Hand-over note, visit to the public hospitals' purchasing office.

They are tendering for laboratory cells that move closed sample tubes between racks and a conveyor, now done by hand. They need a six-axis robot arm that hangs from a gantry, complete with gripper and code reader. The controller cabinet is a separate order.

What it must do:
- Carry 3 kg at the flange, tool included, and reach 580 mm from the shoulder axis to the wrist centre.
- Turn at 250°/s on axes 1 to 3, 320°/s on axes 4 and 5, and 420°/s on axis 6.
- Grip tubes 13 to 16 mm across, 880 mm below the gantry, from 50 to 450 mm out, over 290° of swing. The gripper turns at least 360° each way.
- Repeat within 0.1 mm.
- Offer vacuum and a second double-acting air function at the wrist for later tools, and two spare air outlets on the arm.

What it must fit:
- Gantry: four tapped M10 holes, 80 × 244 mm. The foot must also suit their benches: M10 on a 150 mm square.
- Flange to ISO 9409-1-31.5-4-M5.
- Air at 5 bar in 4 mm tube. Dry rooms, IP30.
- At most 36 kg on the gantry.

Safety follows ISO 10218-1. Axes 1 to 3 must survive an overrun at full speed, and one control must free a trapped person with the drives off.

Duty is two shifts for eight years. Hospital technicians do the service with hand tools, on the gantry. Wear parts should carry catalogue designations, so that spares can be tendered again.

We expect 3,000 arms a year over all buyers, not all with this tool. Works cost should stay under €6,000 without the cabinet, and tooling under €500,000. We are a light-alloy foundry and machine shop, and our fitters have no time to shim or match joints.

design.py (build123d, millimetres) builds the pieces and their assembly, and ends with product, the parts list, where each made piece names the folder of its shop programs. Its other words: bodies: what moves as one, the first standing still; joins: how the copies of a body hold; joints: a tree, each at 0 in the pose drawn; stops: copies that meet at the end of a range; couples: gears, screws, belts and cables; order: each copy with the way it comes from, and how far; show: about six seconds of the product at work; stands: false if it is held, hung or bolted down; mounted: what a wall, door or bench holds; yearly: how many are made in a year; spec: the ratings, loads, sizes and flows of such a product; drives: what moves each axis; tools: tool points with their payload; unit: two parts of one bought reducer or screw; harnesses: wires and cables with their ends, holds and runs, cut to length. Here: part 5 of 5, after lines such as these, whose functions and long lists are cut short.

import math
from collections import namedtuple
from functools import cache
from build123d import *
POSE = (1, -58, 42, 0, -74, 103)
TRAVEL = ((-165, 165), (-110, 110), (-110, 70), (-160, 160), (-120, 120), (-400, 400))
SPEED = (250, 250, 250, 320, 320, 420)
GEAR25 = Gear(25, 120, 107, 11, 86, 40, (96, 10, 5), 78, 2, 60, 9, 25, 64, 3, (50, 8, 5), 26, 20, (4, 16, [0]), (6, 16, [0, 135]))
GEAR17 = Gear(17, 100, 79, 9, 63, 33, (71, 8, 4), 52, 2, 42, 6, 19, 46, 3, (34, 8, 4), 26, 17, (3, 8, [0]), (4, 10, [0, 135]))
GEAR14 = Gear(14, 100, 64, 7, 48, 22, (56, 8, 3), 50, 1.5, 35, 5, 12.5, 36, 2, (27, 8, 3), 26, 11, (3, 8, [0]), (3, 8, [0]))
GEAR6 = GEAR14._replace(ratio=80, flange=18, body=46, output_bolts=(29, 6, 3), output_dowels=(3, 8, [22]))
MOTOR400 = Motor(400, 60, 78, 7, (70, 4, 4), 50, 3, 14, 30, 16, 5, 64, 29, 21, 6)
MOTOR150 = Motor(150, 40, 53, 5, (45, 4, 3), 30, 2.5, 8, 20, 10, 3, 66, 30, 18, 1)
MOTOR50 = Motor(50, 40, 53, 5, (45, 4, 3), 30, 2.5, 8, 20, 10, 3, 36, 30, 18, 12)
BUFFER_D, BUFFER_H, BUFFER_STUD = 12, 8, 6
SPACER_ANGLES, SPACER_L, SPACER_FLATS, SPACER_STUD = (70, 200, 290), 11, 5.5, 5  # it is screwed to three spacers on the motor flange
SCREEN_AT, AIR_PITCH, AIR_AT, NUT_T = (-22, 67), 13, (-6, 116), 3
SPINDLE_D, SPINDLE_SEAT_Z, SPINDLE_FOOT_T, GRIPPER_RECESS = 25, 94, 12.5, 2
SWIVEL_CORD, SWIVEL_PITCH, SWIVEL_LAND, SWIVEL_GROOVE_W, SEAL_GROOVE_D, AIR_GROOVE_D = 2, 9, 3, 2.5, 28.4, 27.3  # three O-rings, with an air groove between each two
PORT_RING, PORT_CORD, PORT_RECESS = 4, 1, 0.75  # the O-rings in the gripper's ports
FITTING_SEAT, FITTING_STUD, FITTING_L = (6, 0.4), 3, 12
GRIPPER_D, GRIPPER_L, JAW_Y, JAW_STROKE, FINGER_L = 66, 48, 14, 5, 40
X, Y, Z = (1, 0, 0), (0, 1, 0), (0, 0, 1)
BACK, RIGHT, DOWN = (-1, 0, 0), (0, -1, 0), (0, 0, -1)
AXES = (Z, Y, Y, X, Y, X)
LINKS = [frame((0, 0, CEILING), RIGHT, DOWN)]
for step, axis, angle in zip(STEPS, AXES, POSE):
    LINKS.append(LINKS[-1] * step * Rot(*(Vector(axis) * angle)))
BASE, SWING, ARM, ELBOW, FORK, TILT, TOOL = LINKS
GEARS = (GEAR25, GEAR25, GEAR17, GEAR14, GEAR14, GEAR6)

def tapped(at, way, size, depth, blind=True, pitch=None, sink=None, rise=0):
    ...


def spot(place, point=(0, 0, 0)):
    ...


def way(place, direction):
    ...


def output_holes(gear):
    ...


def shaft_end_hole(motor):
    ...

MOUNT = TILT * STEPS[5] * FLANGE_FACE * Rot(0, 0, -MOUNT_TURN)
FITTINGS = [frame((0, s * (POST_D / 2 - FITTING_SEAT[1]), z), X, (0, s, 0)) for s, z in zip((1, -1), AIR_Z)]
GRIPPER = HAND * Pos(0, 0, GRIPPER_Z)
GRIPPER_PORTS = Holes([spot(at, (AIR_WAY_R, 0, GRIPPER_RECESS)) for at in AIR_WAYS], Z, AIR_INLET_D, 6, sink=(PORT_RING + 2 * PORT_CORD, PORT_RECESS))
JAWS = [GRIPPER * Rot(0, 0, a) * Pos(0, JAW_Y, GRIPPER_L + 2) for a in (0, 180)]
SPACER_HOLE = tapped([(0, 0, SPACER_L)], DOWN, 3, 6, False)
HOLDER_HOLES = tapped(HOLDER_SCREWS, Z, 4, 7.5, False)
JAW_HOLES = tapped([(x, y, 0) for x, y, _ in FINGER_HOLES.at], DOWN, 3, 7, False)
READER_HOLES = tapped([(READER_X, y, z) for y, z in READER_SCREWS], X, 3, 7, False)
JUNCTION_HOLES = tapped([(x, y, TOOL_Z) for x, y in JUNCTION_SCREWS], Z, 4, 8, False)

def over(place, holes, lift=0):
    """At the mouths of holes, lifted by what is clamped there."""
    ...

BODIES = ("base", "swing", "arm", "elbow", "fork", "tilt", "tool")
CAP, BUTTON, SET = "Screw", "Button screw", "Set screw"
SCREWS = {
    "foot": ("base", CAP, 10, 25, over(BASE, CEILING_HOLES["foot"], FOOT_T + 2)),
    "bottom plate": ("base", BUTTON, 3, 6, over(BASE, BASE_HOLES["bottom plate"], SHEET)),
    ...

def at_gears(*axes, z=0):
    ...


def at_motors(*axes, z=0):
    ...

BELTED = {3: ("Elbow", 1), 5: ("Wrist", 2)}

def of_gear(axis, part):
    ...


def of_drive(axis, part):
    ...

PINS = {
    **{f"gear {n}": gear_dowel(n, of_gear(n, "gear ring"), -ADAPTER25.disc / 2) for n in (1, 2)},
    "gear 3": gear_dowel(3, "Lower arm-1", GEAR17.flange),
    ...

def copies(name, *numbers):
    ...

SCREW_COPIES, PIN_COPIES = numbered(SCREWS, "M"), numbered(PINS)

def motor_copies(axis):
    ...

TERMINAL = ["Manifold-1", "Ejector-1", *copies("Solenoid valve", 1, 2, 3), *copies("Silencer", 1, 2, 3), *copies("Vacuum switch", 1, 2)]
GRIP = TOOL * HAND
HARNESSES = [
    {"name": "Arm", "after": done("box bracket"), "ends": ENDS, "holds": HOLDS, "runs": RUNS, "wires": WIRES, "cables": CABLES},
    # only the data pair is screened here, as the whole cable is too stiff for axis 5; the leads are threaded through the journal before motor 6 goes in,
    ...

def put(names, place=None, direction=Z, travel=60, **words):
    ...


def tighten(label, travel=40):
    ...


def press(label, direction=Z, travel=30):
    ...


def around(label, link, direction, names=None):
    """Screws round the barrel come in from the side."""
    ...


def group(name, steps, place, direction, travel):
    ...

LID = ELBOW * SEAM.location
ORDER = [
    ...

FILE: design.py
    put("Elbow cover-1", LID, Z, 80), tighten("elbow cover"), put("Neck shell-1", ELBOW), tighten("upper shell"), put("Neck shell-2", ELBOW, DOWN, 50), tighten("lower shell", 20),
    put("Tilt cap-1", TILT, BACK, 50), tighten("tilt cap"), put("Wrist cover-1", FORK, Y), tighten("wrist cover"),
    *group("ceiling plate", [put("Ceiling plate-1"), put(copies("Foot pin", 1, 2), BASE)], BASE, DOWN, 40), *around("foot", BASE, Z, copies("Washer M10", 1, 2, 3, 4)), *around("foot", BASE, Z),
    *group("valve plate", [put("Valve plate-1"), put("Grommet-2", FORK, RIGHT), put("Conduit holder-1", FORK, RIGHT), tighten("wrist holder")], FORK, RIGHT, 60), tighten("valve plate"),
    put(TERMINAL, FORK, RIGHT), tighten("manifold"),
    *group("stem", [put("Tool stem-1"), put("Tool pin-1", GRIP, DOWN), put(copies("Stem pin", 1, 2), GRIP)], GRIP, Z, 60), tighten("stem"),
    # the swivel's O-rings go in with pneumatic grease; the stay's foot is screwed down last, where the spindle has centred the plate
    *group("tool", [put("Tool post-1"), put("Swivel bush-1", GRIP, DOWN), put(copies("Swivel O-ring", 1, 2, 3), GRIP), *[put(f"Air fitting-{n}", MOUNT * at) for n, at in enumerate(FITTINGS, 1)],
                    put("Tool plate-1", GRIP, DOWN), tighten("tool plate"),
                    put("Reader bracket-1", GRIP), tighten("reader bracket", 60), put(["Code reader-1", "Reader window-1"], GRIP, X), tighten("reader", 100),
                    put("Junction box-1", GRIP, Z, 100), tighten("junction box"), put("Throttle-1", GRIP, DOWN),
                    put("Conduit holder-2", GRIP, DOWN), tighten("tool holder"), *group("spindle", [put("Gripper spindle-1"), press("gripper")], GRIP, Z, 90)], GRIP, Z, 60), tighten("spindle", 60),
    put(copies("Stay washer", 1, 2), MOUNT, DOWN, 20), tighten("stay", 20),
    *group("gripper", [put(["Gripper-1", *copies("Gripper jaw", 1, 2)]), put(copies("Port O-ring", 1, 2), GRIP, DOWN)], GRIP, Z, 60), tighten("gripper", 60),
    put(copies("Finger", 1, 2), GRIP), tighten("finger 1"), tighten("finger 2"),
    put(["Power plug-1", *copies("Round plug", 1, 2)], BASE, BACK),
]


# Pieces
def made(material, finish, *names):
    return {name: {"folder": name.lower().replace(" ", "_"), "material": material, "finish": finish} for name in names}


def bought(name, finish, grams, *holes, **words):
    return {"bought": name, "finish": finish, "grams": grams, **({"threads": threads(*holes)} if holes else {}), **words}


def threads(*patterns, male=False):
    return [{"male": male, "d": h.d, "pitch": h.pitch, "from": p, "to": Vector(p) + Vector(h.way) * h.depth} for h in patterns for p in h.at]


def stud(size, length, pitch=None):
    return threads(tapped([(0, 0, 0)], DOWN, size, length, pitch=pitch), male=True)


def gear_pieces(family, gear, style, grams):
    name = f"strain wave reducer, size {gear.size}, {gear.ratio}:1, {style}, with crossed roller bearing, dowel holes and keyed hub"
    return {f"{family} gear ring": bought(name, "blackened steel", grams[0]), f"{family} flexspline": bought(name, "steel", grams[1], output_holes(gear)),
            f"{family} wave generator": bought(name, "steel", grams[2])}


def motor_pieces(family, motor, grams):
    name = f"AC servo motor {motor.watts} W 200 V, {motor.frame} mm frame, with keyed shaft, 24 V brake and absolute encoder"
    looks = {"stator": "black paint", "rotor": "steel", "brake": "dark grey paint", "encoder": "black plastic"}
    return {f"{family} motor {part}": bought(name, look, g, *[shaft_end_hole(motor)] * (part == "rotor")) for (part, look), g in zip(looks.items(), grams)}


def bearing_pieces(family, name, grams):
    return {f"{family} bearing inner": bought(name, "steel", 0.4 * grams), f"{family} bearing outer": bought(name, "steel", 0.6 * grams)}


ORANGE = "#e2570f paint"
VALVES = "multi-pin valve terminal 24 V with three 5/2 valves, ejector, two vacuum switches, a 12-pole M12 inlet, and an outlet wired through from its supply and two spare poles"
PINCER, CAMERA = "parallel gripper with a double-acting air cylinder, 20 mm bore, 5 bar, with hose-free ports in its centring recess", "code reader 24 V 3 W, RS-485"
PIECES = {
    # the castings are heat-treated to T6 before they are machined, and the 42CrMo4 comes as quenched and tempered bar
    **made("aluminium A356", ORANGE, "Base", "Base cover", "Swing plate", "Swing housing", "Lower arm", "Side plate", "Elbow housing", "Wrist fork", "Tilt body"),
    **made("ABS", ORANGE, "Belt cover", "Cable cover", "Elbow cover", "Neck shell", "Wrist cover", "Tilt cap"),
    **made("aluminium 6061-T6", "aluminium", "Large motor flange", "Small motor flange", "Elbow input cap", "Wrist input cap", "Elbow pulley", "Wrist pulley", "Pulley rim", "Roll shaft",
           "Valve plate", "Tool plate", "Finger"),
    **made("aluminium 6061-T6", "black paint", "Tool post"),
    **made("acetal (POM)", "white plastic", "Cable guide"),
    **made("mild steel S235", ORANGE, "Stop plate"),
    **made("mild steel S235", "grey paint", "Ceiling plate"),
    **made("mild steel S235", "zinc steel", "Long cable bracket", "Short cable bracket", "Elbow cable bracket"),
    **made("alloy steel 42CrMo4", "blackened steel", "Elbow input shaft", "Wrist input shaft", "Tilt journal", "Tool flange", "Tool stem"),
    **made("steel DC01", "zinc steel", "Bottom plate", "Board carrier", "Cable bridge", "Service bracket", "Cable bar", "Motor plate", "Reader bracket"),
    **made("steel DC01", ORANGE, "Connector plate"),
    **made("stainless steel 304", "stainless steel", "Mark plate"),
    **made("aluminium 6061-T6", "aluminium", "Button guard"),
    **made("FR4", "green plastic", "Encoder board"),
    **made("aluminium 6061-T6", "black anodised aluminium", "Gripper spindle"),
    **made("mild steel S235", "blackened steel", "Torque stay"),
    **gear_pieces("Large", GEAR25, "standard unit", (850, 430, 170)),
    **gear_pieces("Elbow", GEAR17, "standard unit", (400, 190, 60)),
    # the standard unit of size 14 is 73 across, more than the wrist has room for: the gears' maker houses these to the arm's drawing
    **gear_pieces("Wrist", GEAR14, "short cup set in a flanged housing of 64 mm", (200, 85, 35)),
    **gear_pieces("Flange", GEAR6, "short cup set in a round housing of 64 mm", (280, 85, 35)),
    **motor_pieces("Large", MOTOR400, (800, 300, 330, 70)),
    **motor_pieces("Elbow", MOTOR150, (420, 130, 190, 40)),
    **motor_pieces("Wrist", MOTOR50, (200, 70, 190, 40)),
    **bearing_pieces("Shoulder", "sealed ball bearing 61820, 100 x 125 x 13", 310),
    **bearing_pieces("Elbow", "sealed ball bearing 61812, 60 x 78 x 10", 105),
    **bearing_pieces("Tilt", "sealed ball bearing 61707, 35 x 44 x 5", 15),
    **bearing_pieces("Input", "BEARING 688", 4),  # the sealed kind, 2RS, which keeps the gear's grease off the belt
    **bearing_pieces("Pilot", "BEARING 685", 2),
    "Retaining ring": bought("single-turn flat-wire retaining ring for a 16 mm bore", "steel", 0.2, material="spring steel", flexible=True),
    **{f"{family} O-ring": {"bought": f"ORING {gear.flex + 2}x1", "material": "rubber NBR"} for family, gear in (("Large", GEAR25), ("Elbow", GEAR17), ("Wrist", GEAR14))},
    "Large shaft seal": bought("shaft lip seal 14 x 20 x 3", "black rubber", 2, material="rubber NBR"),
    "Small shaft seal": bought("shaft lip seal 8 x 12 x 3", "black rubber", 1, material="rubber NBR"),
    "Elbow belt": bought("toothed belt 10 T2.5 x 420", "black rubber", 7, material="rubber"),
    "Wrist belt": bought("toothed belt 6 T2.5 x 330", "black rubber", 3, material="rubber"),
    "Buffer": bought("polyurethane stop buffer 12 x 8, 95 Shore A, on a steel disc with an M4 stud", "#b07d2a rubber", 2.5, material="TPU", threads=stud(4, BUFFER_STUD)),
    "Stop pin": bought("hardened dowel pin ISO 8734, 12 m6 x 32", "steel", 28, material="bearing steel 100Cr6"),
    "Damper": bought("rubber buffer 22 x 13 with steel bush", "#b07d2a rubber", 5.5, material="rubber"),
    "Striker bush": bought("steel spacer sleeve 10.5 x 16 x 8", ORANGE, 7),
    "Hole plug": bought("ribbed hole plug 36", "#e2570f plastic", 2, material="LDPE"),
    "Grommet": bought("split cable grommet for a 14 mm hole", "black rubber", 1, material="rubber"),
    "Cable clip": bought("nylon P-clip 5 mm", "white plastic", 1, material="PA6"),
    "Guide spacer": bought("steel hexagon spacer M3 x 11, male and female", "zinc steel", 2.2, threads=stud(3, SPACER_STUD) + threads(SPACER_HOLE)),
    "Power socket": bought("heavy-duty panel socket, size 6B, 24 crimp contacts and leading earth, 250 V 10 A", "grey paint", 120),
    "Power plug": bought("heavy-duty hood plug, size 6B, 24 crimp contacts and leading earth, 250 V 10 A", "grey paint", 220),
    "Round socket": bought("square-flange bayonet socket, shell 12, 14 poles, 5 A, with a solder tag on its shell", "nickel", 18),
    "Round plug": bought("screened bayonet plug, shell 12, 14 poles, 5 A", "black plastic", 30),
    "Air port": bought("push-in bulkhead fitting for 4 mm tube, M8x0.75", "nickel", 6, material="brass", threads=stud(8, 10, 0.75)),
    "Brake button": bought("push button 24 V 3 A, M12x0.75", "black plastic", 10, threads=stud(12, 14, 0.75)),
    **{name: bought(f"panel lock nut M{size}x0.75", "nickel", size / 8, tapped([(0, 0, 0)], DOWN, size, NUT_T, pitch=0.75), material="brass") for name, size in (("Air port nut", 8), ("Button nut", 12))},
    "Battery": bought("lithium primary battery pack 3.6 V 2.6 Ah, with fuse and lead", "blue plastic", 25),
    "Battery tie": bought("cable tie 4.6 x 120", "white plastic", 1, material="PA6", flexible=True),
    "Standoff": {"bought": "STANDOFF M3x8"},
    "Manifold": bought(VALVES, "aluminium", 330),
    "Ejector": bought(VALVES, "black plastic", 70),
    "Solenoid valve": bought(VALVES, "black plastic", 30),
    "Silencer": bought(VALVES, "brass", 5),
    "Vacuum switch": bought(VALVES, "black plastic", 20),
    "Conduit holder": bought("conduit holder, 21 mm, with M4 inserts", "white plastic", 25, HOLDER_HOLES),
    "Code reader": bought(CAMERA, "#1c4a9c paint", 110, READER_HOLES),
    "Reader window": bought(CAMERA, "grey plastic", 3),
    "Junction box": bought("sensor junction box 24 V", "black plastic", 70, JUNCTION_HOLES),
    "Throttle": bought("in-line one-way throttle for 4 mm tube, on an M5 stud", "brass", 15, threads=stud(5, 5)),
    "Swivel bush": bought("wrapped plain bush ISO 3547, 25 x 28 x 40, PTFE-lined", "steel", 37),
    "Swivel O-ring": {"bought": f"ORING {SPINDLE_D}x{SWIVEL_CORD}", "material": "rubber NBR"},
    "Port O-ring": {"bought": f"ORING {PORT_RING}x{PORT_CORD}", "material": "rubber NBR"},
    "Air fitting": bought("push-in fitting for 4 mm tube, M3, with sealing washer", "nickel", 3, material="brass", threads=stud(3, FITTING_STUD)),
    "Gripper": bought(PINCER, "dark grey paint", 320),
    "Gripper jaw": bought(PINCER, "steel", 25, JAW_HOLES),
    "Foot pin": {"bought": "ISO2338 6x16"},
    "Arm pin": {"bought": "ISO2338 4x10"},
    "Tool pin": {"bought": "ISO2338 5x10"},
    "Stem pin": {"bought": "ISO2338 3x10"},
    **{f"{kind} {size}x{length}": {"bought": f"ISO2338 {size}x{length}"} if kind == "Dowel" else bought(f"parallel key DIN 6885 A {size}x{size}x{length}", "steel", round(size ** 2 * length / 140, 1))
       for _, kind, size, length, _ in PINS.values()},
    "Toothed washer": bought("serrated lock washer DIN 6798 A 4.3", "zinc steel", 0.12),
    "Washer M10": {"bought": "ISO7089 M10"},
    "Washer M3": {"bought": "ISO7089 M3"},
    **{name: bought("heavy washer DIN 7349, 3.2 x 9 x 1", "steel", 0.4) for name in ("Hub washer", "Stay washer")},

    **{f"{kind} M{size}x{length}": {"bought": f"{standard} M{size}x{length}"} for _, kind, size, length, _ in SCREWS.values()
       for standard in [{CAP: "ISO4762", BUTTON: "ISO7380", SET: "ISO4026"}[kind]]},
    **{f"Screw M3x{length}": {"bought": f"ISO4762 M3x{length}", "finish": "zinc steel"} for length in (12, 25)},  # bright, round the tool flange
    "Screw M10x20": {"bought": "ISO4762 M10x20", "finish": ORANGE},  # the elbow's striker is painted over
}

# What moves as one
MEMBERS = {
    "base": ["Base-1"],
    "swing": ["Swing plate-1", "Swing housing-1", *copies("Mark plate", 1, 2), "Cable bridge-1", "Long cable bracket-1", "Short cable bracket-4", "Large motor flange-2", "Large shaft seal-2",
              "Shoulder bearing inner-1", "Stop pin-1", *copies("Buffer", 3, 4)],
    "arm": ["Lower arm-1", "Side plate-1", "Stop plate-1", "Belt cover-1", "Cable cover-1", "Short cable bracket-3", "Motor plate-1", "Elbow input cap-1", "Elbow belt-1", "Input bearing outer-1",
            "Shoulder bearing outer-1", "Elbow bearing outer-1", "Retaining ring-1", "Damper-1", *copies("Arm pin", 1, 2), *copies("Washer M3", 1, 2, 3, 4)],
    "elbow": ["Elbow housing-1", "Elbow cover-1", "Service bracket-1", "Cable bar-1", *copies("Neck shell", 1, 2), "Elbow cable bracket-1", "Small motor flange-1", "Small shaft seal-1",
              "Cable guide-1", "Striker bush-1", "Elbow bearing inner-1", "Pilot bearing outer-1", *copies("Guide spacer", 1, 2, 3), *copies("Air port", 5, 6, 7, 8), *copies("Air port nut", 5, 6, 7, 8)],
    "fork": ["Wrist fork-1", "Roll shaft-1", "Wrist cover-1", "Tilt journal-1", "Motor plate-2", "Wrist input cap-1", "Wrist belt-1", "Input bearing outer-2", "Tilt bearing inner-1",
             "Retaining ring-2", "Hole plug-1", *copies("Grommet", 1, 2), "Cable clip-1", "Valve plate-1", *TERMINAL, "Conduit holder-1", *copies("Washer M3", 5, 6, 7, 8)],
    "tilt": ["Tilt body-1", "Tilt cap-1", "Small shaft seal-2", "Tilt bearing outer-1", "Pilot bearing outer-2", "Torque stay-1", *copies("Stay washer", 1, 2), "Tool plate-1", "Tool post-1", "Swivel bush-1",
             *copies("Swivel O-ring", 1, 2, 3), *copies("Air fitting", 1, 2), "Reader bracket-1", "Code reader-1", "Reader window-1", "Junction box-1", "Throttle-1", "Conduit holder-2"],
    "tool": ["Tool flange-1", "Tool pin-1", "Tool stem-1", *copies("Stem pin", 1, 2), "Gripper spindle-1", *copies("Port O-ring", 1, 2), "Gripper-1"],
    **{f"jaw {n}": [f"Gripper jaw-{n}", f"Finger-{n}"] for n in (1, 2)},
    **{f"rotor {n}": [of_drive(n, "motor rotor")] for n in range(1, 7)},
}
MEMBERS["rotor 4"].append("Hub washer-1")
MEMBERS["rotor 6"].append("Hub washer-2")
for n, (family, number) in BELTED.items():
    MEMBERS[f"rotor {n}"] += [f"{family} pulley-1", *copies("Pulley rim", 2 * number - 1, 2 * number)]
    MEMBERS[f"input {n}"] = [f"{family} input shaft-1", f"{family} pulley-2", f"Input bearing inner-{number}", f"Pilot bearing inner-{number}"]
INPUTS = {n: f"input {n}" if n in BELTED else f"rotor {n}" for n in range(1, 7)}
for n, body in INPUTS.items():
    MEMBERS[BODIES[n - 1]] += [of_gear(n, "gear ring"), of_drive(n, "O-ring"), *motor_copies(n)[1:]]
    MEMBERS[BODIES[n]].append(of_gear(n, "flexspline"))
    MEMBERS[body].append(of_gear(n, "wave generator"))
for label, names in SCREW_COPIES.items():
    MEMBERS[SCREWS[label][0]] += names
for label, names in PIN_COPIES.items():
    next((members for members in MEMBERS.values() if PINS[label][0] in members), MEMBERS["base"]).extend(names)

# Each ball bearing is pressed by one ring; the other slides on and floats, but for those that the input caps' retaining rings hold
PRESSED = [*[(name, PINS[label][0]) for label, names in PIN_COPIES.items() for name in names], ("Shoulder bearing inner-1", "Swing housing-1"), ("Elbow bearing inner-1", "Elbow housing-1"),
           ("Tilt bearing outer-1", "Tilt body-1"), ("Stop pin-1", "Swing plate-1"), ("Small shaft seal-1", "Small motor flange-1"), ("Small shaft seal-2", "Tilt body-1"),
           ("Hole plug-1", "Wrist fork-1"), ("Grommet-1", "Wrist fork-1"), ("Grommet-2", "Valve plate-1"), *[(pin, "Tool stem-1") for pin in ("Tool pin-1", "Stem pin-1", "Stem pin-2")],
           ("Swivel bush-1", "Tool post-1"), *[(f"Standoff-{n}", "Board carrier-1") for n in range(1, 5)]]
for n, (family, number) in BELTED.items():
    PRESSED += [(f"Large shaft seal-{number}", f"Large motor flange-{number}"), (f"Foot pin-{number}", "Ceiling plate-1"), (f"Arm pin-{number}", "Lower arm-1"),
                *[(f"{name} bearing inner-{number}", f"{family} input shaft-1") for name in ("Input", "Pilot")],
                *[(rim, f"{family} pulley-1") for rim in copies("Pulley rim", 2 * number - 1, 2 * number)]]

TORQUE = ((67, 167), (67, 167), (31, 70), (5.4, 19), (5.4, 19), (5.4, 16))  # rated and peak: what each gear bears; at 70% efficiency its motor gives more


def hinge(name, n, moves, place, **words):
    return {"name": name, "type": "hinge", "on": BODIES[n - 1], "moves": moves, "at": spot(place), "axis": way(LINKS[n], AXES[n - 1]), **words}


def move(seconds, *angles, jaws=0):
    return {"move": {**{f"axis {k + 1}": a - POSE[k] for k, a in enumerate(angles)}, "jaw 1": jaws, "jaw 2": jaws}, "seconds": seconds}


product = {
    "name": "Ceiling-mounted six-axis industrial arm, 3 kg, 580 mm",
    "yearly": 3000,  # of the arm; the cell's builder makes far fewer of the ceiling plate, valve plate and tool
    "pieces": PIECES,
    "bodies": MEMBERS,
    # the standoffs are clinched into their sheet, the power plug is latched by a lever, and the round plugs have bayonets of two keyings
    "joins": [[a, b, "press"] for a, b in PRESSED] + [["Battery tie-1", "Battery-1", "tie"], ["Battery tie-1", "Board carrier-1", "tie"], ["Power plug-1", "Power socket-1", "press"],
                                                      ["Round plug-1", "Round socket-1", "press"], ["Round plug-2", "Round socket-2", "press"]],
    # the ranges are the controller's; axes 1 to 3 meet their buffers 0.5 to 2 degrees beyond, before any casting or cover
    # with the valves on its wrist, the cell keeps axis 3 under +60 degrees while axis 4 is rolled to the plus side
    "joints": [*[hinge(f"axis {n}", n, BODIES[n], LINKS[n] if n not in (1, 4) else at_gears(n)[0], range=[end - POSE[n - 1] for end in TRAVEL[n - 1]]) for n in INPUTS],
               *[hinge(f"rotor {n}", n, f"rotor {n}", at_motors(n)[0]) for n in INPUTS],
               *[hinge(f"input {n}", n, f"input {n}", at_gears(n)[0]) for n in BELTED],
               *[{"name": f"jaw {n}", "type": "slide", "on": "tool", "moves": f"jaw {n}", "at": spot(TOOL * at), "axis": way(TOOL * at, Y), "range": [0, JAW_STROKE]} for n, at in enumerate(JAWS, 1)]],
    "stops": [{"joint": f"jaw {n}", "at": JAW_STROKE, "between": [f"Gripper jaw-{n}", "Gripper-1"]} for n in (1, 2)],
    "couples": [*[{"follows": body, "drive": f"axis {n}", "ratio": -GEARS[n - 1].ratio, "between": [of_gear(n, "wave generator"), of_gear(n, "flexspline")], "unit": True} for n, body in INPUTS.items()],
                *[{"follows": f"rotor {n}", "drive": f"input {n}", "between": copies(f"{family} pulley", 1, 2), "belt": f"{family} belt-1"} for n, (family, _) in BELTED.items()]],
    "drives": [*[{"joint": f"axis {n}", "by": [of_drive(n, "motor stator"), of_drive(n, "motor rotor")], "rated": TORQUE[n - 1][0], "peak": TORQUE[n - 1][1],
                  "speed": SPEED[n - 1], "brake": True} for n in INPUTS],
               *[{"joint": f"jaw {n}", "by": ["Gripper-1", f"Gripper jaw-{n}"], "rated": 42, "peak": 42, "speed": 100} for n in (1, 2)]],
    "tools": [{"on": "Tool flange-1", "at": spot(TOOL), "payload_kg": 3}],
    "harnesses": HARNESSES,
    "order": ORDER,
    "show": [move(1.3, 85, 35, -12, 0, -113, 175, jaws=JAW_STROKE), move(0.6, 85, 36, -35, 0, -91, 175, jaws=JAW_STROKE), move(0.3, 85, 36, -35, 0, -91, 175),
             move(1.2, 0, -10, 25, 70, -45, 60), move(1.2, -85, 36, -35, 0, -91, -5), move(0.3, -85, 36, -35, 0, -91, -5, jaws=JAW_STROKE),
             move(1.3, *POSE)],
    "stands": False,
    "mounted": ["Ceiling plate-1"],
    "spec": {"grams": 25000 + 7000,
             "mates": [["Tool flange-1", "PCD 31.5"], ["Base-1", "holes 150"]], "ip": 30,
             "flows": [{"of": "air", "bar": 5, "in": spot(MOUNT * at, (0, 0, FITTING_L - 1)), "out": spot(port), "bore": 1}
                       for at, port in zip(FITTINGS, over(TOOL * GRIPPER, GRIPPER_PORTS, -3))]},
}
